**Background**

Beverage and parcel warehouses still drag loaded carton carriers out of trucks by hand. The dock floor has to stay free for forklifts. Their integrators want a six-axis robot arm that hangs from an overhead rail, reaches into the truck and pulls the carriers out. We sell it complete with its rail carriage and pulling tool, 400 a year. The controller is a separate cabinet.

**Goals**

- Payload 350 kg, besides the tool.
- Reach at least 2,400 mm from the vertical swing axis to the wrist centre.
- Swing through at least 320°.
- At least 80°/s on each of the three main axes, and 1.2 m/s along the rail.
- Return to a taught position within 0.5 mm.
- Work two shifts a day at full load.
- Hold the load when power fails.
- Sell for under €150,000 without the controller.

**Constraints**

- Hanging mass without load: at most 2,500 kg.
- The building provides two size 55 profile rails, 510 mm apart, with a module 4 rack.
- The carriage tows the building's energy chain, which pulls with up to 500 N and rests 20 kg on its tow point.
- Supply is three-phase 400 V, and air at 6 bar.
- Each carrier has two sockets for 25 mm latch pins, 540 mm apart.
- The tool face follows ISO 9409-1-200-6-M12, so that customers can fit other tools.
- Cartons pass underneath, so no grease may drip.
- The maker has machining, sheet-metal, welding, paint and assembly halls. Foundries, forges, moulders, gear cutters, heat treaters, platers, and drive and electronics firms supply it.

# The design

**What the shoulder has to hold**

The worst case is 350 kg at full stretch, held for two shifts, so I size the drives by continuous torque. I allow about 207 kg for wrist and tool, and 223 kg for elbow, forearm and hoses.

A plain serial arm loses first. At the 2,400 mm limit, with the shoulder 370 mm off the swing axis, payload, wrist and tool are 557 kg at 2.03 m. That is 11,100 N m before the arm weighs anything. I put the elbow's drive on the shoulder axis instead, with a 400 mm crank and a rear link parallel to the arm. The shoulder then feels the outer masses only as a weight at the elbow: 780 kg × 9.81 × 1.05 m × sin 75° = 7,760 N m. The arm and link bring it to about 8,560 N m, an estimate.

The upper arm is 1,050 mm, the forearm 1,250 mm, and the forearm's axis lies 200 mm off the elbow. With the arm at 75°, reach is 370 + 1,014 + 1,266 = 2,650 mm.

J3 has a 53 N m motor and a 190:1 reducer. At 85% efficiency they give 8,560 N m, rated 8,500, against an estimated 7,770. The same motor on J2 would have no continuous torque to spare. A balancer would help, but adds hanging mass. J2 gets a longer motor on the same flange instead: 70 × 190 × 0.85 = 11,305 N m, so the worst hold takes 76%.

**The link when it folds**

The link's lever is 400 × cos(fold). At the 68° end of the range it is only 150 mm, and J3's 20,900 N m peak pushes the link with 139 kN. Buffers on the arm end the fold. Each link eye has two 33207 taper roller bearings, preloaded so that the joint has no play. The link pushes beside the crank's hub, so the crank rises as a wedge from its fork to the hub's rim. A cylindrical roller bearing between crank and arm shares the radial load but floats along the axis, so each reducer alone locates its own link.

**A full turn, with cables through the middle**

Outside cables would need a large loop round the swing axis. I take a hollow 60:1 reducer for J1, with the motor 160 mm off centre and a 32:96 gear pair. The reducer limits J1 to 4,900 N m continuous and 12,000 peak. On about 5,400 kg m² at full reach, the peak gives 2.2 rad/s², or 100°/s in 0.8 s.

A fixed stop would cost the width of its dog. Here the dog swings a hanging lever aside and squeezes it against the base 1.5° past either half turn.

The harness runs straight for about 635 mm from the base to brackets deep in the turret. Clamped untwisted at mid-range, it twists 180° each way, or 283° per metre. The torsion cables bear 360°. Loose fine-stranded cores feed J1, J2 and J3.

**Keeping the wrist light**

Three wrist motors at the wrist would weigh 40 kg there. Behind the elbow they help to balance the forearm. The difference is 40.5 kg × 9.81 × 1.54 m = 612 N m on J3, most of its 730 N m reserve. So three concentric shafts run through the forearm to reducers at the wrist.

The inner shaft is a 17.5 mm bar about 1.2 m long. Unsupported it would whirl near 1,430 rpm, and it runs at 1,960. A bronze bush halfway along halves the span and, if the tube around it stays straight, lifts that to about 5,700 rpm.

Each wrist motor gives 16 N m. Through 169:1 at 85% that is 2,300 N m at J4 and J5, which I rate at 1,960. J6 has 105:1 and is rated at 892.

**Hoses that take up their own slack**

A free loop long enough for the wrist would catch on carriers. The conduit starts on a trolley that slides 390 mm on two rods, and two springs push it back. Each has a rate of 0.081 N/mm, so together they push with 19 N at rest and 82 N drawn out. A bought rotary feed-through carries air and signals across J6, so J6 winds no hose.

**The tool and the carriage**

Two air cylinders push their own 25 mm rods through bronze guides and welded eyes into the carrier's sockets, 540 mm apart. The rod is the latch pin, which saves a coupling. The frame is welded from tube and plate.

The carriage is an aluminium plate on eight bought guide blocks. The rail motor drives an 88 mm pinion through 10:1, so 300 rpm gives 1.38 m/s. A bent sheet tows the energy chain.

**Making 400 a year within the price**

The base, turret, arm, crank, link and housings need ribs, cored rooms and bearing seats in one piece. Weldments would take long fixture hours and still need the same machining. I sand-cast them in ductile iron, with 1° of draft and 3 mm of stock on machined faces. The forearm is aluminium A356, because its weight hangs on J3.

Gears are hobbed and case-hardened 16MnCr5, with flanks left unground. The 0.15 mm of backlash at J1's 120 mm pitch radius shrinks through 60:1 to about 0.06 mm at the flange, so grinding would buy little. Brackets are laser-cut sheet. Motors come in two flange sizes. Reducers, mitre gears, bearings and seals are bought.

**Building it and getting at it**

The arm is built standing on the floor and turned over at the end. Arm, J2 reducer and crank are joined on the bench and come down between the turret's cheeks into an open pocket. The far shoulder plate is tightened to its reducer first and to the cheek last, so that it settles on the bearings' axis. Then come elbow, link, forearm, shafts and wrist. The harness clamp is reached through a window in the base. The shoulder and wrist motors are screwed on from outside, and pairs of zero marks let each axis be mastered again.

**Check against the brief**

- Payload 350 kg: met only in part. The drives of J1 to J5 hold it with the load's centre at the flange, and the tilting load on the reducers' bearings is still to be agreed with their supplier. There J2 stands at 76% and J3 at 91%. With the latches turned farthest out, J3 rises to about 97%, too close for estimated masses: its moment must be worked out from the pieces. After about 270 N m for tool and housing, J5 holds 350 kg up to 0.49 m from its axis, so a load centred farther out must be lighter. Where does a loaded carrier's centre lie? The buyer must tell us, because beyond that distance J3, J4 and J5 would need larger drives. J6 falls short: even without the tool's own weight, 892 N m holds 350 kg only 0.26 m off its axis, and the latch eyes sit 0.31 m off. With this reducer a full load must hang below that axis. A carrier does, because its cartons must stay upright, and the controller lets J6 swing a full load no more than 10° to either side of straight down. There even a load centred 1 m below the axis takes only 350 × 9.81 × 1 × sin 10° = 596 N m. Only holding a full load sideways would take a larger reducer, for 350 × 9.81 × 0.31 = 1,064 N m plus the tool's own moment, and the gears that drive it must be checked for the same load. The motor's 16 × 105 × 0.85 = 1,428 N m leaves room for that, but the added weight eats into J3's last 3%.
- Reach: met, 2,650 mm against 2,400.
- Swing: met, 360° against 320°.
- Speed: met without load. J1 does 100°/s, J2 and J3 about 95°/s at 3,000 rpm, and the rail 1.38 m/s, against 80°/s and 1.2 m/s. Lifting a full load at 80°/s takes up to 14 kW from J2's 7 kW motor and 13 kW from J3's 6 kW motor, so their torque curves must be checked.
- Repeatability 0.5 mm: to be tested.
- Two shifts: holding torques are within the continuous ratings, J3's only by estimate, J5's only with a full load centred within 0.49 m of its axis, and J6's only as long as a full load hangs within 10° of straight down. Heating in a real cycle is to be tested, and the life of reducers, gears and bearings worked out.
- Power failure: every motor has a brake. Each latch valve has one coil and a spring, and without current it feeds the cylinder's end cap, so the pin stays out. A pin that was drawn in is pushed out too, so the air must be shut off and vented before anyone reaches between beam and eye. The brakes' torque isn't specified yet: J2's needs 8,560 / 190 = 45 N m and J3's 43. Holding at full load is to be tested.
- Price: not costed, so open until the parts are quoted. Sand castings, unground gears, shared motors and the missing balancer serve it.
- Mass: met by estimate. I budgeted 2,095 kg, and the pieces add up to about 2,250 of the 2,500 allowed.
- Rails, rack, supply and sockets: met, with blocks 510 mm apart, a module 4 pinion, 400 V motors, 6 bar cylinders and 25 mm pins 540 mm apart.
- Tool face: met, six M12 on 200 mm. The feed-through on the flange repeats the screw holes and the 125 mm recess, or it would have to come off for a tool that needs the recess. Its dowel sits half a turn from the flange's own, so such a tool goes on turned by 180°.
- Energy chain: met. 20 kg at 0.26 m past the screws gives 51 N m, and 500 N even 0.1 m off the sheet adds 50. Without its bent lip the tow plate would bear about 180 N/mm², against a yield of 235.
- Grease: lip seals, O-rings and flange sealant close the grease rooms. The greased harness in J1's open tube still needs a closed sleeve, and the sight hole by the rail pinion a cover. Dripping is to be tested.

Some weak spots stay open. Near the ends of J4 and J5 the conduit bends to about 60 mm radius, so it is a wearing part until a longer trolley stroke or another mast widens the bend. The larger braid bends to about 39 mm at one end of J1, but its 10 mm cables need about 100, so its bracket must move. The tool's cylinders meet the forearm before J5 reaches its ends, so the controller knows the tool's outline and stops the axes before they touch. The model doesn't yet have the larger drives for J3, J4 and J5 or the larger reducer for J6.

design.py (build123d, millimetres) builds the pieces and their assembly, and ends with product, the parts list, where each made piece names the folder of its shop programs. Its other words: bodies: what moves as one, the first standing still; joins: how the copies of a body hold; joints: a tree, each at 0 in the pose drawn; after: joints that move first; holds_by: the pair that keeps a setting, or hand, or load; stops: copies that meet at the end of a range; loops: pins that close a linkage; couples: gears, screws, belts and cables; followers: pushed along until they touch; springs: their two ends; order: each copy with the way it comes from, and how far; show: about six seconds of the product at work; stands: false if it is held, hung or bolted down; mounted: what a wall, door or bench holds; pushed: stays until it is moved on; yearly: how many are made in a year; spec: the ratings, loads, sizes and flows of such a product; drives: what moves each axis; tools: tool points with their payload; harnesses: wires and cables with their ends, holds and runs, cut to length. Part 1 of 6:

FILE: design.py
"""Six-axis arm for 350 kg with a parallel link, hung from a rail carriage, with a tool that pulls carton carriers."""
import math
from collections import namedtuple
from functools import cache

from build123d import *

# Links are drawn as if the robot stood on the floor: x forward, z away from the mounting face, -y the near side.

X, Y, Z = (1, 0, 0), (0, 1, 0), (0, 0, 1)
NX, NY, NZ = (-1, 0, 0), (0, -1, 0), (0, 0, -1)

# Machined features. "way" points out of the work; "at" lists the middle of each floor (Seat, Flat, Back, Lobed) or mouth (Holes).
Seat = namedtuple("Seat", "name at way d depth island lead", defaults=(0, False))  # round face, recess or bore; island: a spigot left standing; lead: its chamfer, in LEADs
Flat = namedtuple("Flat", "name at way across along depth")  # oblong face
Back = namedtuple("Back", "name at way d depth island")  # the hidden side of a flange
Lobed = namedtuple("Lobed", "name at way lobes depth")  # a polygon shaft end
Holes = namedtuple("Holes", "name at way d depth tapped through sunk fine", defaults=(False, False, 0, 0))  # sunk: depth of the counterbore; fine: pitch of a fine thread
# Steps are (diameter, up to z). tapped, foot: (size, depth) in the upper and lower end; nose: the first step is a cone;
# leads, mouths: chamfers at both ends of the outside and of the bore; relief: (diameter, from, to) of the groove that a broach runs out into.
Turned = namedtuple("Turned", "start outside inside tapped foot nose leads mouths relief", defaults=((), None, None, False, (), (), ()))
Teeth = namedtuple("Teeth", "module count start end")
Spline = namedtuple("Spline", "module count bore")  # involute, centred on its flanks; bore: of the hub
Lobes = namedtuple("Lobes", "d rise")  # polygon of six arcs, with the sizes of DIN 32711 P3G
Keyway = namedtuple("Keyway", "width reach start end")
Clip = namedtuple("Clip", "bore at way spin post", defaults=(0,))  # a cable clip on its tapped hole, or on a post of that length

# ---- Axes
MOUNT = 2438.6
SHOULDER_X, SHOULDER_Z = 370, 950
ARM_L, CRANK_L = 1050, 400
ELBOW_OFFSET, FOREARM_L, FLANGE_L = 200, 1250, 270
J1, J2, J3, J4, J5, J6 = 24, 13, 8, -73, -25, -109
FOLD = (-68, 58)  # range of J3 less J2

# ---- Shop and standards
DRAFT, STOCK = 1, 3  # sand castings: degrees, and machining stock
LEAD, EDGE = 1, 0.5  # lead-in of seats; chamfer of turned edges
PLAY = 0.04  # on the diameter, of a pilot in a bored seat
WIDE_PLAY, SPIGOT_PLAY = 0.1, 0.2  # in a circle-milled seat: of a reducer's ground pilot, and of a milled spigot
GRIP, SLIDE = 0.012, 0.012  # a k6 journal is tight in its bearing, and the outer ring slides in an H6 bore
BOND, SHIM = 0.06, 0.5  # play of a seat that is bonded with retaining compound; nominal thickness of the DIN 988 shims, which are chosen at assembly
MILL_R = 8  # corner of a milled pocket
BACKLASH, SPLINE_PLAY = 0.15, 0.04  # the backlash allows for flanks that stay as hardened, for want of a gear grinder
PITCH = {4: 0.7, 5: 0.8, 6: 1, 8: 1.25, 10: 1.5, 12: 1.75, 16: 2, 20: 2.5}
TAP_DRILL = {4: 3.3, 5: 4.2, 6: 5, 8: 6.8, 10: 8.5, 12: 10.2, 16: 14, 20: 17.5}
CLEAR = {4: 4.5, 5: 5.5, 6: 6.6, 8: 9, 10: 11, 12: 13.5, 16: 17.5, 20: 22}
COUNTERBORE = {5.5: 10, 6.6: 11, 9: 15, 11: 17.5, 13.5: 20, 17.5: 26, 22: 33}
HEAD = {4: (7, 3), 5: (8.5, 4), 6: (10, 5), 8: (13, 6), 10: (16, 8), 12: (18, 10), 16: (24, 14), 20: (30, 17)}  # ISO 4762: head, key
NIPPLE_PITCH = 1  # DIN 71412, M10 x 1
HEAVY_WASHERS = {12: (13, 30, 6), 20: (21, 44, 8)}  # DIN 7349
CORD, GROOVE_W, GROOVE_DEPTH = 3, 4, 2.4  # O-rings and their face grooves

# ---- Servo motors: flange, its corner radius, pilot, bolt circle, screw, shaft and key, body length, cap, overall length, thread of the power socket
Motor = namedtuple("Motor", "square corner flange pilot bolts screw shaft shaft_l key body cap overall plug")
MAIN_MOTOR = Motor(174, 112, 18, 114.3, 100, 12, 35, 70, 10, 290, 304, 335, 40)
WRIST_MOTOR = Motor(130, 82, 12, 110, 72.5, 8, 24, 40, 8, 204, 214, 242, 23)
RAIL_MOTOR = MAIN_MOTOR._replace(body=400, cap=412, overall=445)
J2_MOTOR = RAIL_MOTOR  # the long stack on the main motors' flange
MOTORS = {"Main": MAIN_MOTOR, "J2": J2_MOTOR, "Wrist": WRIST_MOTOR}

# ---- Base and J1
BASE_X, BASE_Y, BASE_H = 280, 350, 200
BASE_FOOT, BASE_WALL, BASE_DECK = 33, 26, 146
BASE_BOLTS = [(sx * x, sy * y) for sx in (1, -1) for sy in (1, -1) for x, y in ((182, 308), (242, 256))]
PANEL_W, PANEL_H, PANEL_Z = 350, 136, 84
PANEL_SCREWS = [(y, PANEL_Z + z) for y in (-162, 162) for z in (-59, 0, 59)]
PANEL_WINDOW = (150, 56)  # half sizes of the opening behind it
WEB_X, WEB_Y, WEB_Z = (-104, -84), (12, 110), 100  # carries the harness clamp and the earth screw, which face that opening
BASE_DOWELS, DOWEL_D = [(255, -320), (-255, 320)], 16  # through base, adapter and carriage
J1_VENT, J1_VENT_X = (283.3, 0, 158), 184  # grease outlet above the hanging reducer
J1_SEAT_D, J1_SEAT_Z = 410, 170
J1_CASE_D, J1_CASE_TOP, J1_CASE_BOLTS = 490, 285, 228
J1_OUT_D, J1_OUT_Z, J1_OUT_BOLTS = 400, 305, 172
TUBE_D, TUBE_Z = 100, 141  # cable tube
TABLE_R, TABLE_Z, TABLE_TOP = 330, 312, 337
J1_MOTOR_AT, J1_MOTOR_Z = 227, 420  # direction of the swing motor, which lets the rear link pass, and its seat
J1_PINION_TEETH, J1_WHEEL_TEETH = Teeth(2.5, 32, 64, 97), Teeth(2.5, 96, 325, 355)
J1_CENTRES = J1_WHEEL_TEETH.module * (J1_PINION_TEETH.count + J1_WHEEL_TEETH.count) / 2
J1_BEARING_Z, J1_SEAL_Z = 365, 383
RIM_BOLTS, RIM_HOLES = 310, 24

# ---- J1 stop. A dog under the table swings a hanging lever aside, and 1.5 degrees past either half turn squeezes it against the wall of its notch in the base.
TOWER_X, TOWER_HALF, TOWER_Z = (-350, -256), 90, (162, 255)
LEVER_Z, LEVER_L, LEVER_R, LEVER_T, LEVER_SWING, NOTCH_W = 200, 75, 18, 31.75, 35, 33.5
DOG_H, DOG_TIP, DOG_FOOT, DOG_HALF, DOG_DOWEL = 52, 12, 16, 56, 20
DOG_X, DOG_SCREWS = (RIM_BOLTS * f(math.pi / RIM_HOLES) for f in (math.cos, math.sin))

# ---- Turret and shoulder
DRUM_R, DRUM_BORE, DRUM_PILOT, DRUM_BOLTS = 286, 256, 518, 272
LEDGE_Z, SKIRT_Z, SKIRT_WALL = 388, 572, 15
CHEEK_R, CHEEK_OUT, CHEEK_IN, PANEL_Y = 250, 330, 212, 232
PLATE_T, PLATE_BOLTS, CHEEK_BORE = 28, 228, 410  # the far cheek is closed by a plate
# The near cheek is cast shut. Its pocket is open at the top, so that the arm comes down into it with the J2 reducer on
WALL_Y, POCKET_LIP, WALL_SHIFT = 292, 1030, 5.5
FACE_RELIEF, MOTOR_FLANGE_D, MOTOR_FLANGE_BOLTS, CARRIER_RECESS = (332, 396), 240, 76, 6
CARRIER_Y, CARRIER_D, CARRIER_BOLTS = 296, 316, 141
HUB_Y, HUB_R, CASE_D, CASE_BOLTS = 205, 214, 344, 186
J2_REDUCER_L, J3_REDUCER_L = 176, 138  # J2 has the wider discs, and reaches further into its hub
WAIST_R, WAIST_Y, WAIST_FLOOR = 150, 36, -4  # the arm's root is slim where the link passes
# The bearing between crank and arm carries radial load only: its rollers float along the inner ring, so that each reducer alone locates its link.
SUPPORT_D, SUPPORT_OD, SUPPORT_W, SUPPORT_BOLTS, SUPPORT_PLAY = 150, 210, 28, 120, 0.05
SUPPORT_Y = WAIST_Y + 0.2  # its face stands proud, for the clamp ring to bear on
SUPPORT_RACE = 165  # outside of its inner ring, which passes the clamp ring
V_RING_D, V_RING_H, V_RING_Y, END_CAP_D, END_CAP_L = 170, 6.5, 49, 190, 12  # a V-ring on the crank and an end cap in the arm shut its grease in
CHEEK_RELIEF, PINION_WAY = 414, 68  # cored round the reducer's flange and its input gear
ARM_FRONT, ARM_BACK, ARM_KNEE, ARM_HALF, ARM_WALL = 198, 80, 610, 100, 12

# ---- Buffers, which are only ever squeezed: on two horns of the near cheek for J2, and on the arm's back for both ends of the linkage's fold
PAD_W, PAD_L, PAD_T, THIN_PAD_T, PAD_PLATE, PAD_SCREWS = 50, 80, 30, 20, 6, 28
HORN_Y, J2_STOP = -94, 76.5
Horn = namedtuple("Horn", "side face z outline")  # in the coordinates of the arm that meets it
HORNS = [Horn(1, ARM_FRONT + PAD_T, 182, [(330, 105), (330, 130), (240, 224), (ARM_FRONT + PAD_T, 224), (ARM_FRONT + PAD_T, 105)]),
         Horn(-1, -ARM_BACK - PAD_T, 272, [(-175, 305), (-220, 230), (-205, 180), (-ARM_BACK - PAD_T, 230), (-ARM_BACK - PAD_T, 314)])]
CRANK_PAD, LINK_PAD, PAD_WALL_X = (-77, -11, 218), (-66, 0, 677), -48

# ---- Upper arm, crank, link
ARM_PARTING = -58
ARM_BOSSES = [(50, 671), (102, 760), (-40, 725), (12, 811)]
ARM_HOLES = [(148, 268), (70, 296), (-9, 304)]
FORK_IN, FORK_OUT, EYE_R, EYE_HALF = 42, 80, 52, 39
CRANK_FACE, CRANK_PARTING = 50, 62
CRANK_TOE, CRANK_BROW, CRANK_TOP = 350, 232, 192  # the link thrusts beside the crank's hub, so the crank rises from its fork to the hub's rim
LINK_HALF, LINK_BOW, LINK_KNEE = 26, 92, 372
PIN_D, PIN_SEAT, PIN_BOLTS = 45, 35, 33
LINK_BEARING, ELBOW_BEARING = (35, 72, 28), (60, 110, 23.75)  # taper rollers 33207 and 30212
LINK_RIB, LINK_BORE, ELBOW_RIB = 2, 57, 64  # shoulders behind their outer rings

# ---- Elbow housing and forearm
EAR_IN, EAR_OUT, EAR_R, EAR_END = 106, 150, 86, 444
STUB_D, STUB_BOLTS, CAP_D, CAP_BOLTS = 80, 52, 166, 75
GEAR_FACE, GEAR_FLOOR, MOTOR_FACE, FOREARM_FACE = -155, -85, -178, -5
J4_MOTOR_AT, J5_MOTOR_AT, J6_MOTOR_AT = (0, 102), (72, -30), (-72, -30)  # y, z from the forearm's axis
WRIST_MOTORS_AT = (J4_MOTOR_AT, J5_MOTOR_AT, J6_MOTOR_AT)
MOTOR_PLATE_SCREWS = [(s * y, z) for s in (1, -1) for y, z in ((72, -76), (118, -30), (94, 52), (42, 102))]
MOTOR_PLATE_DOWELS, MOTOR_PLATE_DOWEL = [(104, 22), (-104, 22)], 8
ROOT_R, ROOT_FLAT, ROOT_T, ROOT_BOLTS, ROOT_PILOT = 139, 110, 26, 122, 180
ROOT_INNER_SCREWS, ROOT_NECK = [(-50, -97), (50, -97)], 193  # on the flat, which the hanging forearm pulls open
FOREARM_R, FOREARM_WALL, FLARE_R, FOREARM_END = 86, 11, 139, 925
FOREARM_PADS = (155, 325, 657)
GUIDE_X, GUIDE_Y, GUIDE_LOW, GUIDE_HIGH = (112, 525), 94, -114, 96  # the dress pack's box
GUIDE_SCREWS = [(x, z) for x in (155, 480) for z in (-22, 22)]

# ---- Wrist; y is the J5 axis
J4_PILOT, J4_CASE_BOLTS, J4_OUT_R, J4_OUT_BOLTS = 210, 128.5, 120, 105
NECK_FACE, NECK_FLANGE, NECK_R, NECK_FLAT = -242, 20, 77, 52
HEAD_R, HEAD_TOP, CARTRIDGE_D = 72, 80, 52
J5_FACE, J5_BODY_R, J5_OUT_BOLTS, J5_CASE_BOLTS = -55, 115, 82, 130
RING_R, RING_IN, RING_OUT, J5_COVER_Y, J5_COVER_T = 145, -72, -112, -135, 30
GEARCASE_R, GEARCASE_IN, GEARCASE_FLOOR, GEARCASE_TOP = 100, 84, 101, 136
TRUNNION_Y = 105  # outer face of the trunnion's bearing, which has a lip seal under it
NOSE_BACK, NOSE_FACE, NOSE_HALF = 146, 178, 105
LAYSHAFT_X, TRUNNION_BOLTS, LAY_BOLTS, LAY_SEAT = 120, 39, 33, 98
J6_PILOT, J6_CASE_BOLTS, J6_OUT_D, J6_OUT_BOLTS = 140, 97, 172, 74
COVER_SCREWS = [(-89, 0), (-45, 77), (-45, -77), (60, 84), (60, -84), (166, 66), (166, -66)]
STOP_X, STOP_SCREWS, STOP_T = -164, 15, 9.53
FLANGE_D, FLANGE_RECESS, FLANGE_BOLTS, FLANGE_DOWEL = 250, 125, 100, 12  # ISO 9409-1-200-6-M12

# ---- Wrist gearing. Pinions are measured from their motor's flange, wheels from the elbow, the rest from the bevels' apex.
Bevel = namedtuple("Bevel", "module count face back hub shaft lobes")
J4_PINION_TEETH, J4_WHEEL_TEETH = Teeth(2, 24, 68, 88), Teeth(2, 78, -109, -91)
J5_PINION_TEETH, J5_WHEEL_TEETH = Teeth(2, 24, 47, 66), Teeth(2, 54, -130, -114)
J6_PINION_TEETH, J6_WHEEL_TEETH = Teeth(2, 31, 26, 45), Teeth(2, 47, -151, -135)  # the J5 pinion passes this wheel on its way in
CROSS_TEETH, LAY_TEETH = Teeth(2, 72, 110, 126), Teeth(2, 48, 110, 126)
QUILL_LOBES, INPUT_LOBES, GEAR_LOBES = Lobes(40, 1.4), Lobes(25, 0.8), Lobes(14, 0.44)  # in place of splines, whose hob would run into the bearing seats
J5_BEVEL_PINION, J5_BEVEL_GEAR, J6_BEVEL = Bevel(2.5, 30, 12, 47, 52, 45, QUILL_LOBES), Bevel(2.5, 30, 12, 47, 44, 28, INPUT_LOBES), Bevel(2, 24, 11, 33, 25, 17, GEAR_LOBES)
J1_REDUCTION, SHOULDER_REDUCTION, J4_REDUCTION, J5_REDUCTION, J6_REDUCTION = 60, 190, 52, 75, 104
SHAFT_MODULE, TUBE_WALL, END_NECK, END_SPIGOT = 0.8, 5, 8, 20
J4_SPLINE, J5_SPLINE, J6_SPLINE = Spline(SHAFT_MODULE, 61, 47.5), Spline(SHAFT_MODULE, 41, 32), Spline(SHAFT_MODULE, 19, 14.5)
Shaft = namedtuple("Shaft", "d start end spline length seat bore")  # drawn stock with a splined end welded into each seat; length, bore: of that end
J4_SHAFT, J5_SHAFT, J6_SHAFT = Shaft(50.8, -87, 959, J4_SPLINE, 42, 41.2, 37), Shaft(34.925, -111, 1044, J5_SPLINE, 33, 25.4, 20), Shaft(17.462, -142, 1070, J6_SPLINE, 30, 10, 0)

# ---- Bearings and lip seals (bore, outside, width)
BEARINGS = {"6003": (17, 35, 10), "6013": (65, 100, 18), "6705": (25, 32, 4), "6820": (100, 125, 13), "6824": (120, 150, 16), "6903": (17, 30, 7), "6906": (30, 47, 9),
            "6909": (45, 68, 12), "6910": (50, 72, 12), "30212": ELBOW_BEARING, "33207": LINK_BEARING, "NU1930": (SUPPORT_D, SUPPORT_OD, SUPPORT_W)}
SEALS = {f"{d}x{outside}x{width}": (d, outside, width) for d, outside, width in (
    (25, 32, 4), (30, 40, 7), (45, 72, 8), (50, 62, 7), (50, 72, 8), (65, 95, 10), (80, 110, 10), (100, 120, 8), (100, 120, 12))}


def tip(teeth):
    return round(teeth.module * (teeth.count + 2), 4)


def splined(spline, start, end):
    return Teeth(spline.module, spline.count, start, end)


def hub_keyway(m, start, end):
    """DIN 6885, for a motor's shaft."""
    return Keyway(m.key, m.shaft / 2 + 3.3, start, end)


def shaft_end(shaft):
    """The neck lies under the spline's roots, and takes the fillet weld."""
    neck, root = shaft.length + END_NECK, shaft.length + END_NECK + END_SPIGOT
    return Turned(0, [(tip(shaft.spline), shaft.length), (shaft.spline.module * (shaft.spline.count - 2.75), neck), (shaft.seat - PLAY, root)], [(shaft.bore, root)] if shaft.bore else (), leads=(2, EDGE))


def between_ends(shaft):
    return shaft.start + shaft.length + END_NECK, shaft.end - shaft.length - END_NECK


def polygon_end(lobes, root, end):
    return Lobed("polygon", [(0, 0, root)], Z if end > root else NZ, lobes, abs(end - root))


END_SCREW = (6, 16)  # holds a gear on its shaft
CABLE_TUBE = Turned(TUBE_Z, [(TUBE_D - BOND, J1_SEAT_Z), (101.6, 372), (TUBE_D, 404)], [(90, TUBE_Z + 22), (88.9, 382), (90, 404)])
TUBE_LINER = Turned(0, [(99, 8), (90.1, 28)], [(82, 28)], leads=(2, LEAD), mouths=(6, 2))
J1_PINION = Turned(14, [(56, 64), (tip(J1_PINION_TEETH), 97)], [(35.02, 70), (9, 85), (15, 97)], relief=(44, 62, 67))
CENTRE_GEAR = Turned(320, [(184, 325), (tip(J1_WHEEL_TEETH), 355), (128, J1_BEARING_Z), (120 + GRIP, 381)], [(170, 325), (106, 381)])
PINION_HUB, PINION_RELIEF = 41, (32, 35, 39)
J4_PINION = Turned(8, [(PINION_HUB, 68), (tip(J4_PINION_TEETH), 88)], [(24.02, 40), (9, 55), (15, 88)], relief=PINION_RELIEF)
J5_PINION = Turned(8, [(PINION_HUB, 47), (tip(J5_PINION_TEETH), 66)], [(24.02, 40), (9, 55), (15, 66)], relief=PINION_RELIEF)
J6_PINION = Turned(8, [(PINION_HUB, 26), (tip(J6_PINION_TEETH), 45)], [(24.02, 40), (9, 45)], relief=PINION_RELIEF)
J4_WHEEL = Turned(-109, [(tip(J4_WHEEL_TEETH), -91), (75, GEAR_FLOOR), (65 + GRIP, -52)], [(72 + SLIDE, -97), (66, -96), (62, -89), (54, -87), (J4_SPLINE.bore, -52)], leads=(EDGE, 2))
J5_WHEEL = Turned(-130, [(tip(J5_WHEEL_TEETH), -114), (56, -109), (50 + GRIP, -88)], [(47 + SLIDE, -121), (43, -120), (40, -113), (36, -111), (J5_SPLINE.bore, -88)], leads=(EDGE, 1.5))
J6_WHEEL = Turned(-164, [(30 + GRIP, GEAR_FACE), (35, -151), (tip(J6_WHEEL_TEETH), -135), (35, -130), (30 + GRIP, -112)], [(J6_SPLINE.bore, -112)], leads=(EDGE, 1.5))
NECK_CARTRIDGE = Turned(47, [(79, 176), (80 - PLAY, 236), (100 - PLAY, 246)], [(68 + SLIDE, 59), (62, 160), (68 + SLIDE, 172), (70.5, 224), (72, 246)])
QUILL_TIP, BEVEL_TIP, SPUR_ROOT, SPUR_TIP = 33, 18.5, 104, 125.5
QUILL_ROOT, BEVEL_ROOT = J5_BEVEL_PINION.back - SHIM + 0.1, J6_BEVEL.back - SHIM + 0.1  # the journal runs on under the shim
QUILL_END, BEVEL_END, SPUR_END = polygon_end(QUILL_LOBES, QUILL_ROOT, QUILL_TIP), polygon_end(GEAR_LOBES, BEVEL_ROOT, BEVEL_TIP), polygon_end(GEAR_LOBES, SPUR_ROOT, SPUR_TIP)
QUILL = Turned(QUILL_TIP, [(45 + GRIP, 172), (50.8, 218), (50, 236)], [(30 + SLIDE, 40), (27, 168), (J5_SPLINE.bore + SLIDE, 236)],
               leads=(EDGE, 1.5), mouths=(EDGE, 2), relief=(36, 203, 208))
J6_PINION_SHAFT = Turned(BEVEL_TIP, [(17 + GRIP, 40), (21, 44), (25.4, 162), (25 + GRIP, 200)], [(0, 174), (J6_SPLINE.bore, 200)],
                         foot=END_SCREW, leads=(EDGE, LEAD), mouths=(EDGE, 2), relief=(18.5, 175, 179))
CROSS_SHAFT = Turned(BEVEL_TIP, [(17 + GRIP, 43), (22.225, 94), (17 + GRIP, SPUR_TIP)], tapped=END_SCREW, foot=END_SCREW)
CROSS_GEAR = Turned(SPUR_ROOT, [(25, 110), (tip(CROSS_TEETH), 126)], [(13, 126)])
LAY_GEAR = Turned(SPUR_ROOT, [(25, 110), (tip(LAY_TEETH), 126)], [(13, 126)])
STEADY_BUSH = Turned(-20, [(24.8, 20)], [(17.7, 20)], leads=(LEAD, LEAD), mouths=(2, 2))  # greased; it halves the J6 shaft's span against whirling
TRUNNION_TOP = TRUNNION_Y + 4
TRUNNION = Turned(33, [(48, 44), (CARTRIDGE_D - PLAY, HEAD_TOP), (100 + GRIP, TRUNNION_Y), (107, TRUNNION_TOP)], [(35 + SLIDE, 43), (30, 94), (35 + SLIDE, TRUNNION_TOP)])
LAY_CARTRIDGE = Turned(33, [(CARTRIDGE_D - PLAY, LAY_SEAT), (80, 104)], [(35 + SLIDE, 43), (30, 94), (35 + SLIDE, 104)])
PIN_SHOULDER = LINK_RIB + LINK_BEARING[2]
CRANK_PIN = Turned(-FORK_OUT - 8, [(82, -FORK_OUT), (PIN_D - PLAY, -PIN_SHOULDER), (PIN_SEAT + GRIP, 56)], tapped=(12, 24), leads=(EDGE, 2.5))
ELBOW_PIN = Turned(-EAR_OUT - 8, [(82, -EAR_OUT), (PIN_D - PLAY, -PIN_SHOULDER), (PIN_SEAT + GRIP, 56)], tapped=(12, 24), leads=(EDGE, 2.5))
PIN_CUP = Turned(PIN_SHOULDER, [(PIN_D - PLAY, FORK_OUT)], [(PIN_SEAT + GRIP + PLAY, 58), (13.5, 67), (20, FORK_OUT)])
CONE_GAP = LINK_RIB  # the spacer between the cones is faced to suit them, and sets their preload
PIN_SPACER = Turned(-CONE_GAP, [(LINK_BORE - 1, CONE_GAP)], [(PIN_SEAT + 0.2, CONE_GAP)])  # the link's bore centres it until the pin comes
ELBOW_STUB = Turned(-EAR_OUT - 10, [(126, -EAR_OUT), (STUB_D - PLAY, -ELBOW_RIB - ELBOW_BEARING[2] - SHIM), (ELBOW_BEARING[0] + 2 * GRIP, -ELBOW_RIB - 1)], leads=(EDGE, 2))  # its journal is m6
MOTOR_FLANGE_T = CHEEK_OUT - CARRIER_Y + CARRIER_RECESS
MOTOR_FLANGE = Turned(-MOTOR_FLANGE_T, [(MOTOR_FLANGE_D - WIDE_PLAY, 0)], [(PINION_WAY, -6), (MAIN_MOTOR.pilot, 0)], leads=(LEAD, EDGE), mouths=(EDGE, LEAD))
ELBOW_CAP = Turned(0, [(CAP_D, 25)], [(130, 22), (0, 25)])
TOOL_FLANGE = Turned(-26, [(FLANGE_D, 0)], [(J6_OUT_D, -22), (60, -8), (FLANGE_RECESS, 0)])
LATCH_D, GUIDE_SEAT = 25, 38  # the cylinder's oversize rod is the latch pin; guide and eye take the pull
PIN_GUIDE = Turned(0, [(GUIDE_SEAT - PLAY, 88.9), (43, 127)], [(LATCH_D + 0.2, 50), (30, 127)], leads=(LEAD, EDGE))

# ---- Sheet pieces
PANEL_T, COVER_T = 4.76, 4.76
BRACKET_T, BRACKET_R, GUIDE_T, GUIDE_R = 4.76, 5, 3.04, 4  # thickness and inner bend radius
POWER_SOCKET, SIGNAL_SOCKET, BATTERY_BOX = (-20, PANEL_Z - 34), (-20, PANEL_Z + 34), (104, PANEL_Z)  # room for hoods that are 58 over their levers
AIR_INLETS = [(-128, PANEL_Z - 24), (-128, PANEL_Z + 16)]
PANEL_SOCKET_SCREWS = [(u, v) for u in (-65, 65) for v in (-16, 16)]  # housing size 24 B
EARTH_STUD, LOCK_WASHER_T, LUG_T = (WEB_X[0], 92, 122), 0.7, 1  # the washer's teeth bite through the paint
SOCKET_SCREWS, BATTERY_SCREWS = 38, 41
BRACKET_X, BRACKET_Z, BRACKET_LEG = (-322, -450), (-75, 105), 62
ANGLE_AT, ANGLE_HALF, ANGLE_Y, ANGLE_LEG, ANGLE_SCREWS, ANGLE_CLIP = (WEB_X[0], 44, 118), 26, (-12, 48), 36, 14, (-12, 24)  # carries the base's cable clip
# A bracket on each cheek holds the harness deep in the turret, beside the link's path, so that J1 twists it over a long straight stretch.
CABLE_BRACKET_AT, CABLE_BRACKET_HALF, CABLE_BRACKET_FOOT, CABLE_BRACKET_LEG, CABLE_BRACKET_SCREWS = (26, 700), 25, 50, 90, (14, 32)
STAY_HOLES, STAY_CORNERS, STAY_W = (262.5, 232.5), [(-42, -261), (-146, -234)], 10  # bow beside the J2 motor's cables
MARK_L, MARK_W, MARK_T, TICK_W, TICK_DEPTH = 10, 18, 0.91, 0.2, 0.3  # zero marks

# ---- Dress pack. The tool's conduit starts on a trolley in the box and leaves through a glide ring. J4 and J5 draw the trolley forward on two rods,
# and two springs take the slack back
CONDUIT_D, HOSE_STROKE, STOP_POST = 43, 390, 80
LID_T, POST_L, LID_NOTCH = 1.52, 150, (90, 335, 42, 20)  # the lines' service bow stands out of the notch
LID_POSTS = [(215, 55), (400, 55), (508, 80), (508, -99)]
GLIDE_W, GLIDE_Y, GLIDE_T, GLIDE_BORE, GLIDE_SCREWS = 101.6, (-86, 45), 25.4, 68, 40
ROD_D, ROD_WALL, ROD_SEAT, ROD_TAIL, ROD_PLAY, RODS_AT = 25.4, 3.175, 15, 5, 0.3, [(-18, -66), (18, -66)]
ROD_ANGLE_HALF, ROD_ANGLE_FOOT, ROD_ANGLE_LEG, ROD_ANGLE_SCREWS = 19, 80, 90, (10, 68)  # reaches back out of the box and carries the rods' tails
TROLLEY_W, TROLLEY_H, TROLLEY_L, TROLLEY_TAIL, TROLLEY_NOSE = 82, 63.5, 127, 50.8, 25.4
SPRING_POCKET_D, SPRING_POCKET_L = 32, 76.2  # the trolley's tail rides on the rods, and its front takes in the springs
SPRING_WIRE, SPRING_D, SPRING_COILS, SPRING_FREE, SPRING_FITTED = 1.8, 30.5, 56, 665, SPRING_POCKET_L + HOSE_STROKE + STOP_POST
PAD_Z, PAD_HOLES = FOREARM_R + 8, 40  # the forearm's equipment pads
HOSE_Y, HOSE_Z = GUIDE_Y + GUIDE_T + GLIDE_W / 2, PAD_Z - GLIDE_Y[1]
TROLLEY_X, SPRING_SEAT = GUIDE_X[0] - TROLLEY_TAIL, TROLLEY_L - SPRING_POCKET_L
GLIDE_X = TROLLEY_X + SPRING_SEAT + SPRING_FITTED
BAR_T, BAR_W, BAR_Y = 9.53, 54, (-56, 200)  # carries the glide ring on the front pad

# ---- The conduit ends on a mast on the wrist fork. A rotary feed-through under the tool plate takes its air and signals across J6
MAST_X, MAST_Z, MAST_H = (97, 180), (-145, 80), 112
MAST_NOTCHES = [(-170, -46, 70, 15), (-14, 105, 84, 15)]
SWIVEL_D, SWIVEL_HUB, SWIVEL_BACK, SWIVEL_COLLAR, SWIVEL_L, SWIVEL_PORTS = 286, 224, -18, 10, 22, 134.5
TORQUE_PIN, TORQUE_PIN_D, TORQUE_PIN_SEAT = (191, 124, 48), 12, 18  # keeps its stator from turning

# ---- Tool; x leaves the flange, z is up
TOOL_PLATE_T, BEAM, BEAM_W, BEAM_WALL, BEAM_L, BEAM_X, BEAM_TOP = 19.05, 88.9, 114.3, 6.35, 720, -16, -147
LATCH_Y, LATCH_STROKE = 270, 250  # the rod crosses the slot between beam and eye, and goes on into the carrier's socket
BLOCK_L, BLOCK_W, BLOCK_H = 130, 76.2, 38.1
LEG_T, LEG_X, LEG_FOOT, NEAR_LEG_W, FAR_LEG_W = 12.7, -68, -362, 56, 122
EYE_L, EYE_H, EYE_W, EYE_Z, EYE_WALL, EYE_NOSE = 120, 84, 38.1, -314, 11, 28
CYLINDER, CYLINDER_L, CYLINDER_FOOT = 75, 371, 12  # bore 63, with the MF1 flange of ISO 15552
PISTON_L, PISTON_TOP = 41, CYLINDER_FOOT + CYLINDER_L - 40
CYLINDER_SCREWS = [(x, y) for x in (-25, 25) for y in (-50, 50)]
SHIELD_X, SHIELD_Y, SHIELD_H, SHIELD_T, SENSOR_AT, SENSOR_SCREWS, SENSOR_WINDOW = -8, (-90, 140), 80, 9.53, (25, -272), 38, 38

# ---- Carriage
PLATE_STOCK, ADAPTER_T = 38.1, 37  # the adapter is milled flat on both faces
CARRIAGE_X, CARRIAGE_Y = 320, (-940, 720)
ADAPTER_SCREWS = [(sx * x, sy * y) for sx in (1, -1) for sy in (1, -1) for x, y in ((255, 130), (255, 202), (178, 245))]
RAIL_DRIVE, RAIL_DRIVE_BOLTS = (-8, -730), 98
GUIDE_BLOCKS = [(x, y) for x in (-255, 255) for y in (-720, -390, 0, 390)]
BLOCK_SINK = 19  # their screws and washers are sunk
GUIDE_BLOCK_SCREWS = [(x, y) for x in (-37.5, 37.5) for y in (-47.5, 47.5)]  # profile rail 55
CARRIAGE_PADS = [(292, -865), (141, -885)]
END_BAR, END_BAR_PINS, END_BAR_SCREWS = (374, 31.75, 25.4), 172, 120
BUFFER_BLOCK, BUFFER_AT, BUFFER_SCREWS = (168, 101.6, 76.2), (-234, -888), 55
CARRIAGE_POCKETS = [(-116, -480, 120, 110, 18), (255, -715, 116, 180, 3)]  # middle, sizes and depth
SIGHT_HOLE, SIGHT_D = (85, -800), 60  # to the pinion's mesh
# A bar along the rear edge carries what trips the rail's switches: a slotted dog for the reference point, and a cam for overtravel.
SIDE_BAR_Y, SIDE_BAR_W, SIDE_BAR_SCREWS = (-275, 470), 25.4, (-250, -80, 210, 400)
DOG_BLOCK, DOG_BLOCK_Y, DOG_BLOCK_SCREWS = (63.5, 130, 50.8), -165, 45
HOME_DOG, HOME_SLOT = (96, 46, 3.04), 26
CAM_Y, CAM_H, CAM_RAMP, CAM_T, CAM_SCREWS = (-10, 190), 80, 50, 6.35, (30, 150)
# At the far end the tow plate pulls the rail's energy chain, and the controller's cables pass over a saddle to the base's panel.
TOW_X, TOW_Y, TOW_LIP = (-380, -215), (490, 1020), 60
TOW_SCREWS, CHAIN_SCREWS = [(x, y) for x in (-305, -260) for y in (520, 695)], [(x, y) for x in (-340, -240) for y in (920, 985)]
SADDLE_AT, SADDLE_D, SADDLE_L, HANGER_HALF, HANGER_FOOT, HANGER_LEG = (-290, 660, 60), 88.9, 190, 44, 55, 160

# ---- Cable clips, all but the mast's
CLIP_WALL, CLIP_W, CLIP_TAB, CLIP_REACH = 2.5, 15, 2, 10
RAIL_CLIP = Clip(20, (135, -660, PLATE_STOCK), Z, 0, 30)
BASE_CLIP = Clip(36, (ANGLE_CLIP[0], ANGLE_Y[1], ANGLE_CLIP[1]), Y, 180)
J1_CLIP = Clip(13, (SKIRT_WALL - DRUM_R + 0.1, 0, 490), X, 90, 30)
NEAR_BRACKET_CLIP = Clip(36, (0, 0, 72), Y, -90)
FAR_BRACKET_CLIP = NEAR_BRACKET_CLIP._replace(bore=20)
CHEEK_CLIP = Clip(13, (-24, CHEEK_IN, 600), NY, 180)
TURRET_CLIP = Clip(30, (172, -CHEEK_IN, 572), Y, -80)
HUB_CLIP = Clip(30, (0.2 - HUB_R, -90, 0), NX, 0)
BACK_CLIP = Clip(30, (0.1 - ARM_BACK, -40, 315), NX, 180)
ARM_CLIP = Clip(30, (12, ARM_HALF + STOCK, 811), Y, 0, 80)
ELBOW_CLIP = Clip(30, (-115, EAR_OUT + 2 * STOCK, 80), Y, 130, 30)
BOW_CLIPS = {"guide": Clip(20, (148, 72, GUIDE_T), Z, 115), "bow": Clip(20, (284, 72, GUIDE_T), Z, 65)}
TRAY_CLIP = Clip(20, (375, GUIDE_LOW + GUIDE_T, 116), Y, -90)
TROLLEY_CLIP = Clip(CONDUIT_D, (-CONDUIT_D / 2 - CLIP_REACH, -CONDUIT_D / 2 - CLIP_WALL, TROLLEY_L - TROLLEY_NOSE), Y, 0)
MAST_CLIPS = {"mast": Clip(CONDUIT_D, (-30, MAST_X[0] + BRACKET_T, 95), Y, -60), "conduit end": Clip(CONDUIT_D, (-133, MAST_X[0] + BRACKET_T, 24), Y, 160)}


def clip_holes(*clips, through=0):
    """through: the wall's thickness, where the hole isn't blind."""
    return [Holes("cable clip", [c.at], c.way, 6, through or 12, True, bool(through)) for c in clips]


# ================================================================ modelling aids
def facing(at, way):
    """The plane through a point whose normal is one of the axes."""
    return Plane(origin=at, x_dir=Y if way[0] else X, z_dir=way)


def on(frame, at=(0, 0, 0), way=Z, spin=0):
    return frame * Location(facing(at, way)) * Rot(0, 0, spin)


def polar(r, angle):
    return r * math.cos(math.radians(angle)), r * math.sin(math.radians(angle))


def ring(at, way, r, count, start=0, skip=()):
    """The points of a bolt circle."""
    return [tuple(facing(at, way).from_local_coords(polar(r, start + 360 * k / count))) for k in range(count) if k not in skip]


def moved(points, way, by):
    return [tuple(Vector(p) + Vector(way) * by) for p in points]


def belt(*lobes, inset=0):
    """The outline that runs anticlockwise round circles (u, v, radius); a negative radius is a hollow corner."""
    lobes = [(Vector(u, v), r - inset) for u, v, r in lobes]
    runs, edges = [], []
    for (a, ra), (b, rb) in zip(lobes, lobes[1:] + lobes[:1]):
        along, lean = (b - a).normalized(), (ra - rb) / (b - a).length
        out = along * lean + Vector(along.Y, -along.X) * math.sqrt(1 - lean * lean)
        runs.append((a + out * ra, b + out * rb))
    for (p, q), (following, _) in zip(runs, runs[1:] + runs[:1]):
        edges.append(Edge.make_line(p, q))
        if (following - q).length > 1e-6:
            edges.append(Edge.make_tangent_arc(q, q - p, following))
    return Face(Wire(edges))


def rounded(*corners):
    """A polygon (u, v, corner radius), anticlockwise."""
    lobes = []
    for k, (u, v, r) in enumerate(corners):
        here = Vector(u, v)
        back, ahead = ((Vector(*corners[(k + s) % len(corners)][:2]) - here).normalized() for s in (-1, 1))
        centre = here + (back + ahead) * (r / abs(ahead.cross(back).Z))
        lobes.append((centre.X, centre.Y, math.copysign(r, ahead.cross(back).Z)))
    return belt(*lobes)


def oblong(u0, u1, v0, v1, r):
    return rounded((u0, v0, r), (u1, v0, r), (u1, v1, r), (u0, v1, r))


def disc(u, v, r):
    return Face(Wire.make_circle(r, Plane((u, v, 0))))


def polygon(lobes, grow=0):
    """Three lobes of constant width, one of them on +x. Each centre carries a crest, and the flank opposite."""
    centre, crest = 2 * lobes.rise / (2 - math.sqrt(3)), lobes.d / 2 + lobes.rise
    arcs = [(Vector(*polar(centre * (-1) ** k, 60 * k)), grow + (lobes.d - crest + centre if k % 2 else crest - centre), 60 * k) for k in range(6)]
    return Face(Wire([Edge.make_three_point_arc(*[at + Vector(*polar(r, towards + a)) for a in (-30, 0, 30)]) for at, r, towards in arcs]))


def laid(face, axis, level):
    """An outline across an axis: (u, v) is (y, z) across X, (x, z) across Y and (x, y) across Z."""
    return Pos(Vector(axis) * level) * ({X: Plane.YZ, Y: Plane.XZ, Z: Plane.XY}[axis] * face)


def slab(face, axis, start, end, edge=0, draft=DRAFT):
    """An outline drawn out from start to end, with draft and a rounded far edge."""
    way = Vector(axis) * math.copysign(1, end - start)
    face = laid(face, axis, start)
    with BuildPart() as body:
        extrude(face if face.normal_at().dot(way) > 0 else -face, abs(end - start), dir=way, taper=draft)
        if edge:
            fillet(body.faces().sort_by(Axis((0, 0, 0), way))[-1].edges(), edge)
    return body.part


def prism(face, axis, start, end):
    return slab(face, axis, start, end, draft=0)


def parted(face, axis, low, parting, high, edge=0):
    """An outline drawn out both ways from the parting."""
    return slab(face, axis, parting, low, edge) + slab(face, axis, parting, high, edge)


def spun(corners, axis=Z, at=(0, 0, 0)):
    """A body of revolution from its half section (radius, height, corner radius)."""
    with BuildPart() as body:
        revolve(Plane.XZ * rounded(*[(*c, 0)[:3] for c in corners]), Axis.Z)
    return Location(facing(at, axis)) * Rot(0, 0, 37) * body.part


def rod(d, axis, start, end, u=0, v=0):
    return prism(disc(u, v, d / 2), axis, start, end)


def creases(part, where=lambda p: True):
    """The edges at which two faces meet at more than 12 degrees."""
    sides = {}
    for face in part.faces():
        for edge in face.edges():
            sides.setdefault(edge, []).append(face)
    return [e for e, f in sides.items() if len(f) == 2 and where(e @ 0.5) and f[0].normal_at(e @ 0.5).get_angle(f[1].normal_at(e @ 0.5)) > 12]


def pitch_of(holes):
    return holes.fine or PITCH[holes.d]


def tap_drill(holes):
    return holes.d - holes.fine if holes.fine else TAP_DRILL[holes.d]


def is_reamed(f):
    return isinstance(f, Holes) and "H7" in f.name


def under_ream(d):
    """The drill that goes before a reamer."""
    return round(d) - (0.3 if d < 13 else 0.5)


def drill_size(holes):
    return tap_drill(holes) if holes.tapped else under_ream(holes.d) if is_reamed(holes) else holes.d


def drill_depth(holes):
    """A blind hole is drilled two pitches past its thread, or a little past the reamer."""
    return holes.depth if holes.through else holes.depth + (2 * pitch_of(holes) if holes.tapped else 2 * is_reamed(holes))


def cutter(f):
    """What a feature takes away, about its own origin."""
    if isinstance(f, Flat):
        return prism(oblong(-f.across / 2, f.across / 2, -f.along / 2, f.along / 2, MILL_R), Z, 0, f.depth)
    if isinstance(f, Lobed):
        return rod(2 * f.lobes.d, Z, 0, f.depth) - prism(polygon(f.lobes, -SLIDE / 2), Z, 0, f.depth)
    r = f.d / 2
    if isinstance(f, Holes):
        core, deep, point = drill_size(f) / 2, drill_depth(f), 0.364 if is_reamed(f) else 0.6
        tip = [(0, -deep)] if f.through else [(0, -deep - point * core), *([(core, -deep), (core, -f.depth)] if core < r else [])]
        mouth = [(r, -f.sunk), (COUNTERBORE[f.d] / 2, -f.sunk), (COUNTERBORE[f.d] / 2, 0)] if f.sunk else [(r, 0)]
        return spun([*tip, (r, -f.depth), *mouth, (0, 0)])
    hub, lead = f.island / 2, isinstance(f, Seat) and f.lead * LEAD
    outer = [(r, f.depth - lead), (r + lead, f.depth)] if lead and not hub else [(r, f.depth)]
    inner = [(hub - lead, f.depth), (hub, f.depth - lead)] if lead and hub else [(hub, f.depth)]
    return spun([(hub, 0), (r, 0), *outer, *inner])


def machine(features):
    """Cuts the features into the part that is being built."""
    for f in features:
        tool = cutter(f)
        add([Location(facing(p, f.way)) * tool for p in f.at], mode=Mode.SUBTRACT)


def cut(*bodies):
    for body in bodies:
        add(body, mode=Mode.SUBTRACT)


def keep(body):
    add(body, mode=Mode.INTERSECT)


# ================================================================ castings
# Each has its skin with machining stock, the rooms that cores leave in it, and a list of machined features.
def base_plan(inset=0):
    x, y, r = BASE_X + 2 * STOCK - inset, BASE_Y - inset, 14
    quarter = [(x, 190 - inset, r), (208 - inset / 2, 190 - inset, r), (138 - inset, 260 - inset / 2, r), (138 - inset, y, r)]
    half = quarter + [(-u, v, r) for u, v, r in quarter[::-1]]
    return rounded(*half, *[(-u, -v, r) for u, v, r in half])


@cache
def base_skin():
    with BuildPart() as base:
        add(slab(base_plan(), Z, -STOCK, BASE_H + 20))
        keep(spun([(0, -10), (400, -10), (400, 156), (252, 186, 8), (250, BASE_H + STOCK), (0, BASE_H + STOCK)]))
        fillet(creases(base.part, lambda p: 150 < p.Z < 185), 6)
        add(slab(oblong(-BASE_X, BASE_X, STOCK - BASE_Y, BASE_Y - STOCK, 30), Z, -STOCK, BASE_FOOT + STOCK, 4))
        add(slab(oblong(*TOWER_X, -TOWER_HALF, TOWER_HALF, 12), Z, *TOWER_Z, 5))
        cut(slab(disc(0, 0, J1_SEAT_D / 2 - STOCK), Z, BASE_H + 4, J1_SEAT_Z + STOCK, 4))
    return base.part


def lever_notch():
    near, far, top = -DOG_X - NOTCH_W / 2, -DOG_X + NOTCH_W / 2, TOWER_Z[1]
    z, y = polar(2 * LEVER_L, LEVER_SWING)
    with BuildPart() as notch:
        add(prism(belt((0, LEVER_Z, LEVER_R), (y, LEVER_Z + z, LEVER_R), (-y, LEVER_Z + z, LEVER_R)), X, near, far))
        add(rod(2 * (LEVER_R + STOCK), X, near, far, 0, LEVER_Z))
        keep(prism(oblong(near, far, -TOWER_HALF, TOWER_HALF, 0), Z, TOWER_Z[0], top))
        add(slab(oblong(near - 4, far + 4, -66, 66, 3), Z, top, top + 30))
    return notch.part


def base_rooms():
    return [parted(base_plan(BASE_WALL), Z, -40, -STOCK, BASE_DECK, 8) - slab(disc(0, 0, 70), Z, BASE_DECK + 2, TUBE_Z, draft=30) - prism(oblong(*WEB_X, *WEB_Y, 4), Z, WEB_Z, BASE_DECK + 2),
            lever_notch(),
            *[slab(oblong(-32, 32, s * BASE_Y - 45, s * BASE_Y + 45, 10), Z, -STOCK - 1, 78, 6) for s in (1, -1)],  # drain and sling slots
            prism(oblong(-PANEL_WINDOW[0], PANEL_WINDOW[0], PANEL_Z - PANEL_WINDOW[1], PANEL_Z + PANEL_WINDOW[1], 15), X, -BASE_X - 40, -BASE_X + 45),
            rod(TUBE_D - 2 * STOCK, Z, TUBE_Z - 30, BASE_H + 30)]

BASE_CUTS = [
    Flat("mounting face", [(0, 0, 0)], NZ, 600, 720, 10),
    Seat("reducer face", [(0, 0, BASE_H)], Z, 506, 10),
    Seat("reducer pilot H7", [(0, 0, J1_SEAT_Z)], Z, J1_SEAT_D, BASE_H - J1_SEAT_Z, lead=True),
    Seat("tube bore H7", [(0, 0, TUBE_Z - 1)], Z, TUBE_D, J1_SEAT_Z - TUBE_Z + 1),
    Seat("bolt spot faces", [(x, y, BASE_FOOT) for x, y in BASE_BOLTS], Z, 42, 8),
    Holes("mounting bolts", [(x, y, 0) for x, y in BASE_BOLTS], NZ, CLEAR[20], BASE_FOOT, through=True),
    Holes("reducer screws", ring((0, 0, BASE_H), Z, J1_CASE_BOLTS, 20, 9), Z, 16, 30, True),
    Flat("panel face", [(-BASE_X, 0, 67)], NX, 400, 176, 12),
    Holes("panel screws", [(-BASE_X, y, z) for y, z in PANEL_SCREWS], NX, 6, 13, True),
    Holes("earth screw", [EARTH_STUD], NX, 6, 13, True),
    Holes("clamp angle screws", [(ANGLE_AT[0], ANGLE_AT[1] + s * ANGLE_SCREWS, ANGLE_AT[2]) for s in (1, -1)], NX, 6, 13, True),
    Holes("dowels H7", [(x, y, 0) for x, y in BASE_DOWELS], NZ, DOWEL_D + 0.02, 23),
    Holes("lever pin H7", [(TOWER_X[0], 0, LEVER_Z)], NX, DOWEL_D, 81),
    Holes("grease outlet", [J1_VENT], X, 10, 14, True),
    Holes("grease way", [J1_VENT], X, TAP_DRILL[10], J1_VENT[0] - J1_VENT_X),
    Holes("grease way", [(J1_VENT_X, 0, J1_SEAT_Z)], Z, 12, J1_SEAT_Z - J1_VENT[2] + 2),
]


def make_base():
    with BuildPart() as base:
        add(base_skin())
        cut(*base_rooms())
        machine(BASE_CUTS)
    return base.part


J1_MOTOR_XY = polar(J1_CENTRES, J1_MOTOR_AT)
TABLE_SCREWS = ring((0, 0, TABLE_TOP), Z, J1_OUT_BOLTS, 18, J1_MOTOR_AT + 10, skip=(0, 1, 16, 17))
DRUM_SCREWS = ring((0, 0, TABLE_TOP), Z, DRUM_BOLTS, 24, 7.5, skip=(5, 6, 17, 18))  # from the table's side
LEDGE_SCREWS = [(*polar(DRUM_BOLTS, a), LEDGE_Z - STOCK) for a in (82.5, 97.5, -82.5, -97.5)]
J1_GREASE = [(*polar(105, a), 405) for a in (30, 120)]  # inlet and drain; the outlet is in the base, beyond the reducer
DOG_BOLTS = [(DOG_X, s * DOG_SCREWS, TABLE_TOP) for s in (1, -1)]


def motor_pad(margin):
    """The plan of the swing motor's seat."""
    h, c = MAIN_MOTOR.square / 2 + margin, 69 + margin / 2
    return Rot(0, 0, J1_MOTOR_AT) * Pos(J1_CENTRES, 0) * rounded(*[(x, y, 8) for x, y in ((h, -c), (h, c), (c, h), (-c, h), (-h, c), (-h, -c), (-c, -h), (c, -h))])


@cache
def table_skin():
    with BuildPart() as table:
        add(spun([(0, J1_OUT_Z - 8), (212, J1_OUT_Z - 8), (213, TABLE_Z - STOCK), (TABLE_R + 4, TABLE_Z - STOCK), (TABLE_R + 3, TABLE_TOP + 7), (150, TABLE_TOP + 7, 5),
                  (147, 408, 16), (0, 408)]))
        add(slab(motor_pad(2), Z, TABLE_TOP, J1_MOTOR_Z + STOCK) & slab(disc(0, 0, DRUM_BORE - 2), Z, TABLE_TOP, J1_MOTOR_Z + STOCK))
    return table.part


def table_rooms():
    return [parted(disc(0, 0, 132), Z, J1_OUT_Z - 38, TABLE_Z - STOCK, J1_BEARING_Z - STOCK, 4),  # room for the centre gear
            rod(TUBE_D - 2, Z, J1_BEARING_Z - 30, 438), rod(92, Z, CENTRE_GEAR.start - 1, J1_MOTOR_Z + 33, *J1_MOTOR_XY)]


TABLE_CUTS = [
    Seat("hub face", [(0, 0, J1_OUT_Z - 5)], NZ, 440, 8),
    Seat("rim, base side", [(0, 0, TABLE_Z)], NZ, 700, 16, 420),
    Seat("carrier pilot H7", [(0, 0, J1_OUT_Z)], NZ, J1_OUT_D, 5, lead=True),
    Seat("gear room", [(0, 0, J1_BEARING_Z)], NZ, 252, 10),
    Seat("bearing seat", [(0, 0, J1_BEARING_Z + 16)], NZ, 150 + BOND, 16, lead=True),
    Seat("bearing relief", [(0, 0, J1_SEAL_Z)], NZ, 142, 2),
    Seat("seal seat H8", [(0, 0, J1_SEAL_Z + 12)], NZ, 120, 12, lead=True),
    Seat("counterbores", moved(DRUM_SCREWS, NZ, 13), NZ, 26, 12),
    Seat("motor face", [(*J1_MOTOR_XY, J1_MOTOR_Z)], Z, 240, 8),
    Seat("motor pilot H7", [(*J1_MOTOR_XY, J1_MOTOR_Z - 6)], Z, MAIN_MOTOR.pilot, 6, lead=True),
    Seat("pinion bore", [(*J1_MOTOR_XY, J1_BEARING_Z - 8)], Z, 98, 58),
    Seat("tube clearance", [(0, 0, J1_SEAL_Z + 11)], Z, TUBE_D + 4, 20),
    Seat("turret seat", [(0, 0, TABLE_TOP)], Z, 700, 8, DRUM_PILOT - SPIGOT_PLAY),
    Seat("rim", [(0, 0, TABLE_Z - 1)], Z, 700, 26, 2 * TABLE_R),
    Seat("rim notch", [(*polar(TABLE_R + 24, -75), TABLE_TOP - 8)], Z, 70, 16),
    Seat("screw spot faces", TABLE_SCREWS, Z, 28, 14),
    Seat("grease spot faces", J1_GREASE, Z, 22, 6),
    Holes("carrier screws", moved(TABLE_SCREWS, NZ, TABLE_TOP - J1_OUT_Z), NZ, CLEAR[16], TABLE_TOP - J1_OUT_Z, through=True),
    Holes("turret screws", DRUM_SCREWS, Z, CLEAR[16], 13, through=True),
    Holes("ledge screws", [(x, y, TABLE_TOP) for x, y, _ in LEDGE_SCREWS], Z, 16, TABLE_TOP - TABLE_Z, True, True),
    Holes("motor screws", ring((*J1_MOTOR_XY, J1_MOTOR_Z), Z, MAIN_MOTOR.bolts, 4, J1_MOTOR_AT + 45), Z, 12, 21, True),
    Holes("holes for further dogs", ring((0, 0, TABLE_TOP), Z, RIM_BOLTS, RIM_HOLES, 180 / RIM_HOLES, skip=(0, RIM_HOLES - 1)), Z, 12, TABLE_TOP - TABLE_Z, True, True),
    Holes("dog screws", DOG_BOLTS, Z, CLEAR[12], TABLE_TOP - TABLE_Z, through=True),
    Holes("dog dowel H7", [(DOG_X, 0, TABLE_TOP)], Z, DOG_DOWEL, TABLE_TOP - TABLE_Z, through=True),
    Holes("grease inlet", J1_GREASE[:1], Z, 10, J1_GREASE[0][2] - J1_BEARING_Z, True, True, fine=NIPPLE_PITCH),
    Holes("grease drain", J1_GREASE[1:], Z, 10, J1_GREASE[0][2] - J1_BEARING_Z, True, True),
]


def make_table():
    with BuildPart() as table:
        add(table_skin())
        cut(*table_rooms())
        machine(TABLE_CUTS)
    return table.part


CHEEK_PADS = (395, 168)  # x of the two pads for a fork-lift bracket
CHEEK_PAD_Z = 464
CHEEK_REST = (150, 770)  # with those two pads, the third point on which the casting lies
CHEEK_HOLES = [(40, 479), (22, 479), (-18, 785)]
CHEEK_BEVEL = ((425, 477), (612, 824))  # where the front bevel leaves the cheek's face
CHEEK_HEEL = (-22, 808, 20)  # the rear corner, from which the edge runs to the round of the cheek


@cache
def turret_skin():
    side = belt((-290, 408, 8), (385, 490, 90), (650, 782, 10), (628, 866, -10), (SHOULDER_X, SHOULDER_Z, CHEEK_R + 5), CHEEK_HEEL,
                (-82, SKIRT_Z + 40, -40), (-290, SKIRT_Z - 8, 8))
    step = rounded((-420, -400, 0), (108, -400, 0), (108, -CHEEK_OUT - 4, 0), (56, -PANEL_Y, 12), (-66, -PANEL_Y, 12), (-100, -300, 0), (-420, -300, 0))
    (x0, z0), (x1, z1) = CHEEK_BEVEL
    with BuildPart() as half:
        add(slab(side, Y, 0, -CHEEK_OUT))
        with Locations(Pos(x0, -CHEEK_OUT, z0) * Rot(0, math.degrees(math.atan2(x1 - x0, z1 - z0)), 0) * Rot(0, 0, 48)):
            Box(400, 200, 1400, align=(Align.CENTER, Align.MAX, Align.CENTER), mode=Mode.SUBTRACT)
        cut(prism(step, Z, 300, 1300))
        fillet(creases(half.part, lambda p: p.Y < -1), 6)
        cut(prism(oblong(-420, -60, -400, 10, 0), Z, 300, 900) - rod(2 * DRUM_R, Z, 300, 900))
        drum = rod(2 * DRUM_R, Z, TABLE_TOP - STOCK, 500) & slab(oblong(-320, 320, 300, 425, 10), Y, 0, -300)
        add(drum - (prism(step, Z, 300, 600) - slab(oblong(-320, 320, 280, LEDGE_Z + 4.5, 10), Y, 0, -300)))
        cut(slab(rounded((4, 766, 12), (92, 766, 12), (80, 866, 14), (-4, 822, 12)), Y, -CHEEK_OUT, 10 - CHEEK_IN))  # cable window
        for x in CHEEK_PADS:
            add(slab(oblong(x - 50, x + 50, CHEEK_PAD_Z - 21, CHEEK_PAD_Z + 21, 6), Y, 40 - CHEEK_OUT, -CHEEK_OUT - 2 * STOCK))
        add(slab(disc(*CHEEK_REST, 17), Y, 2 - CHEEK_OUT, -CHEEK_OUT - 2 * STOCK, draft=20))
        mirror(about=Plane.XZ)
        cut(slab(disc(SHOULDER_X, SHOULDER_Z, CHEEK_R - 1), Y, CHEEK_OUT + 1, CHEEK_OUT - PLATE_T + STOCK, 2))
        add(slab(disc(SHOULDER_X, SHOULDER_Z, FACE_RELIEF[0] / 2 + 6), Y, 2 - CHEEK_OUT, -CHEEK_OUT - STOCK, draft=20))
    return half.part


def horn_frame(horn):
    return Pos(SHOULDER_X, 0, SHOULDER_Z) * Rot(0, horn.side * J2_STOP, 0)


def horn_seat(horn):
    return on(horn_frame(horn), (horn.face, HORN_Y - PAD_W / 2, horn.z), (-horn.side, 0, 0))


def cable_bracket_seat(s):
    x, z = CABLE_BRACKET_AT
    return on(Location(), (x, s * CHEEK_IN, z), (0, -s, 0), 90)


def cable_bracket_screws(level):
    return [(k * CABLE_BRACKET_SCREWS[0], -CABLE_BRACKET_SCREWS[1], level) for k in (1, -1)]


def pad_screws(seat, depth, through=False):
    plane = Plane(seat)
    return Holes("buffer screws", [tuple(plane.from_local_coords((0, s * PAD_SCREWS))) for s in (1, -1)], tuple(round(v, 9) for v in plane.z_dir), 8, depth, True, through)


@cache
def turret_rooms():
    """The bay between the cheeks, the hollow of each cheek with its window, and the bores."""
    with BuildPart() as bay:
        add(prism(rounded((-330, LEDGE_Z, 0), (236, LEDGE_Z, 10), (262, 426, 10), (425, 426, 30), (478, 530, 8), (700, 530, 0), (700, 1240, 0), (-330, 1240, 0)), Y, -CHEEK_IN, CHEEK_IN))
        cut(prism(oblong(-420, -60, -400, 400, 0), Z, 300, SKIRT_Z + 60) - rod(2 * (DRUM_R - SKIRT_WALL), Z, 300, 900))
        add(rod(2 * DRUM_BORE, Z, 280, 440) & prism(oblong(-300, 300, 8 - CHEEK_IN, CHEEK_IN - 8, 0), Z, 280, 440))
        add(prism(motor_pad(6), Z, 280, SKIRT_Z + 60) & (rod(2 * DRUM_BORE, Z, 280, LEDGE_Z) + rod(2 * DRUM_BORE + 12, Z, LEDGE_Z, 900)))  # way for the swing motor
        cut(*[horn_frame(horn) * prism(rounded(*[(x, z, 4) for x, z in horn.outline]), Y, -CHEEK_IN - 1, HORN_Y) for horn in HORNS])
        hollow = belt((150, 456, 26), (394, 462, 26), (562, 750, 20), (SHOULDER_X, SHOULDER_Z, -CHEEK_R), (146, 772, 22))
        for s in (1, -1):
            add(parted(hollow, Y, s * (CHEEK_IN + 18), s * (CHEEK_IN + 59), s * (CHEEK_OUT - 18), 12))
            add(rod(150, Y, s * (CHEEK_IN - 5), s * (CHEEK_IN + 30), 270, 570))
            add([slab(pocket, Y, s * (CHEEK_IN - 5), s * (CHEEK_IN + 46), 10) for pocket in (belt((132, 856, 26) if s > 0 else (126, 940, 22), (130, 980, 20)), disc(591, 826, 24))])
        add(prism(belt((132, 856, 24), (126, 940, 18)), Y, -CHEEK_IN - 44, -CHEEK_IN - 22))  # the near pocket runs on behind the horn
        add(rod(CHEEK_BORE - 2 * STOCK, Y, 0, CHEEK_OUT + 40, SHOULDER_X, SHOULDER_Z))
        add(rod(CHEEK_RELIEF, Y, 0, CHEEK_OUT - PLATE_T - 15, SHOULDER_X, SHOULDER_Z))
        r = CHEEK_RELIEF / 2
        mouth = [(r + 8, POCKET_LIP - 8, -8), (302, POCKET_LIP + 8, 8), (302, 1228, 8)]
        pocket = belt((SHOULDER_X, SHOULDER_Z, r), *[(SHOULDER_X + s * x, z, c) for s in (1, -1) for x, z, c in mouth[::s]])
        add(slab(pocket, Y, 5 - CHEEK_IN, -WALL_Y, 6))
        add(rod(MOTOR_FLANGE_D - 2 * STOCK, Y, -CHEEK_OUT - 40, 0, SHOULDER_X, SHOULDER_Z))
    return [bay.part]


def cheek_cuts(s):
    way = (0, s, 0)
    return [
        Flat("bracket pads", [(x, s * (CHEEK_OUT + STOCK), CHEEK_PAD_Z) for x in CHEEK_PADS], way, 120, 60, 6),
        Seat("rest pad", [(CHEEK_REST[0], s * (CHEEK_OUT + STOCK), CHEEK_REST[1])], way, 40, 6),
        Flat("ledge", [(0, s * (DRUM_BOLTS - 18), LEDGE_Z - STOCK + 12)], way, 116, 24, 40),
        Holes("bracket holes", [(x + k * 29, s * (CHEEK_OUT + STOCK), CHEEK_PAD_Z) for x in CHEEK_PADS for k in (-1, 0, 1)], way, 16, 14, True),
        Holes("cover holes", [(x, s * PANEL_Y, z) for x, z in CHEEK_HOLES], way, 8, PANEL_Y - CHEEK_IN, True, True),
        Holes("cable bracket screws", [tuple((cable_bracket_seat(s) * Pos(p)).position) for p in cable_bracket_screws(0)], (0, -s, 0), 6, 13, True),
    ]


def on_shoulder(y):
    return SHOULDER_X, y, SHOULDER_Z
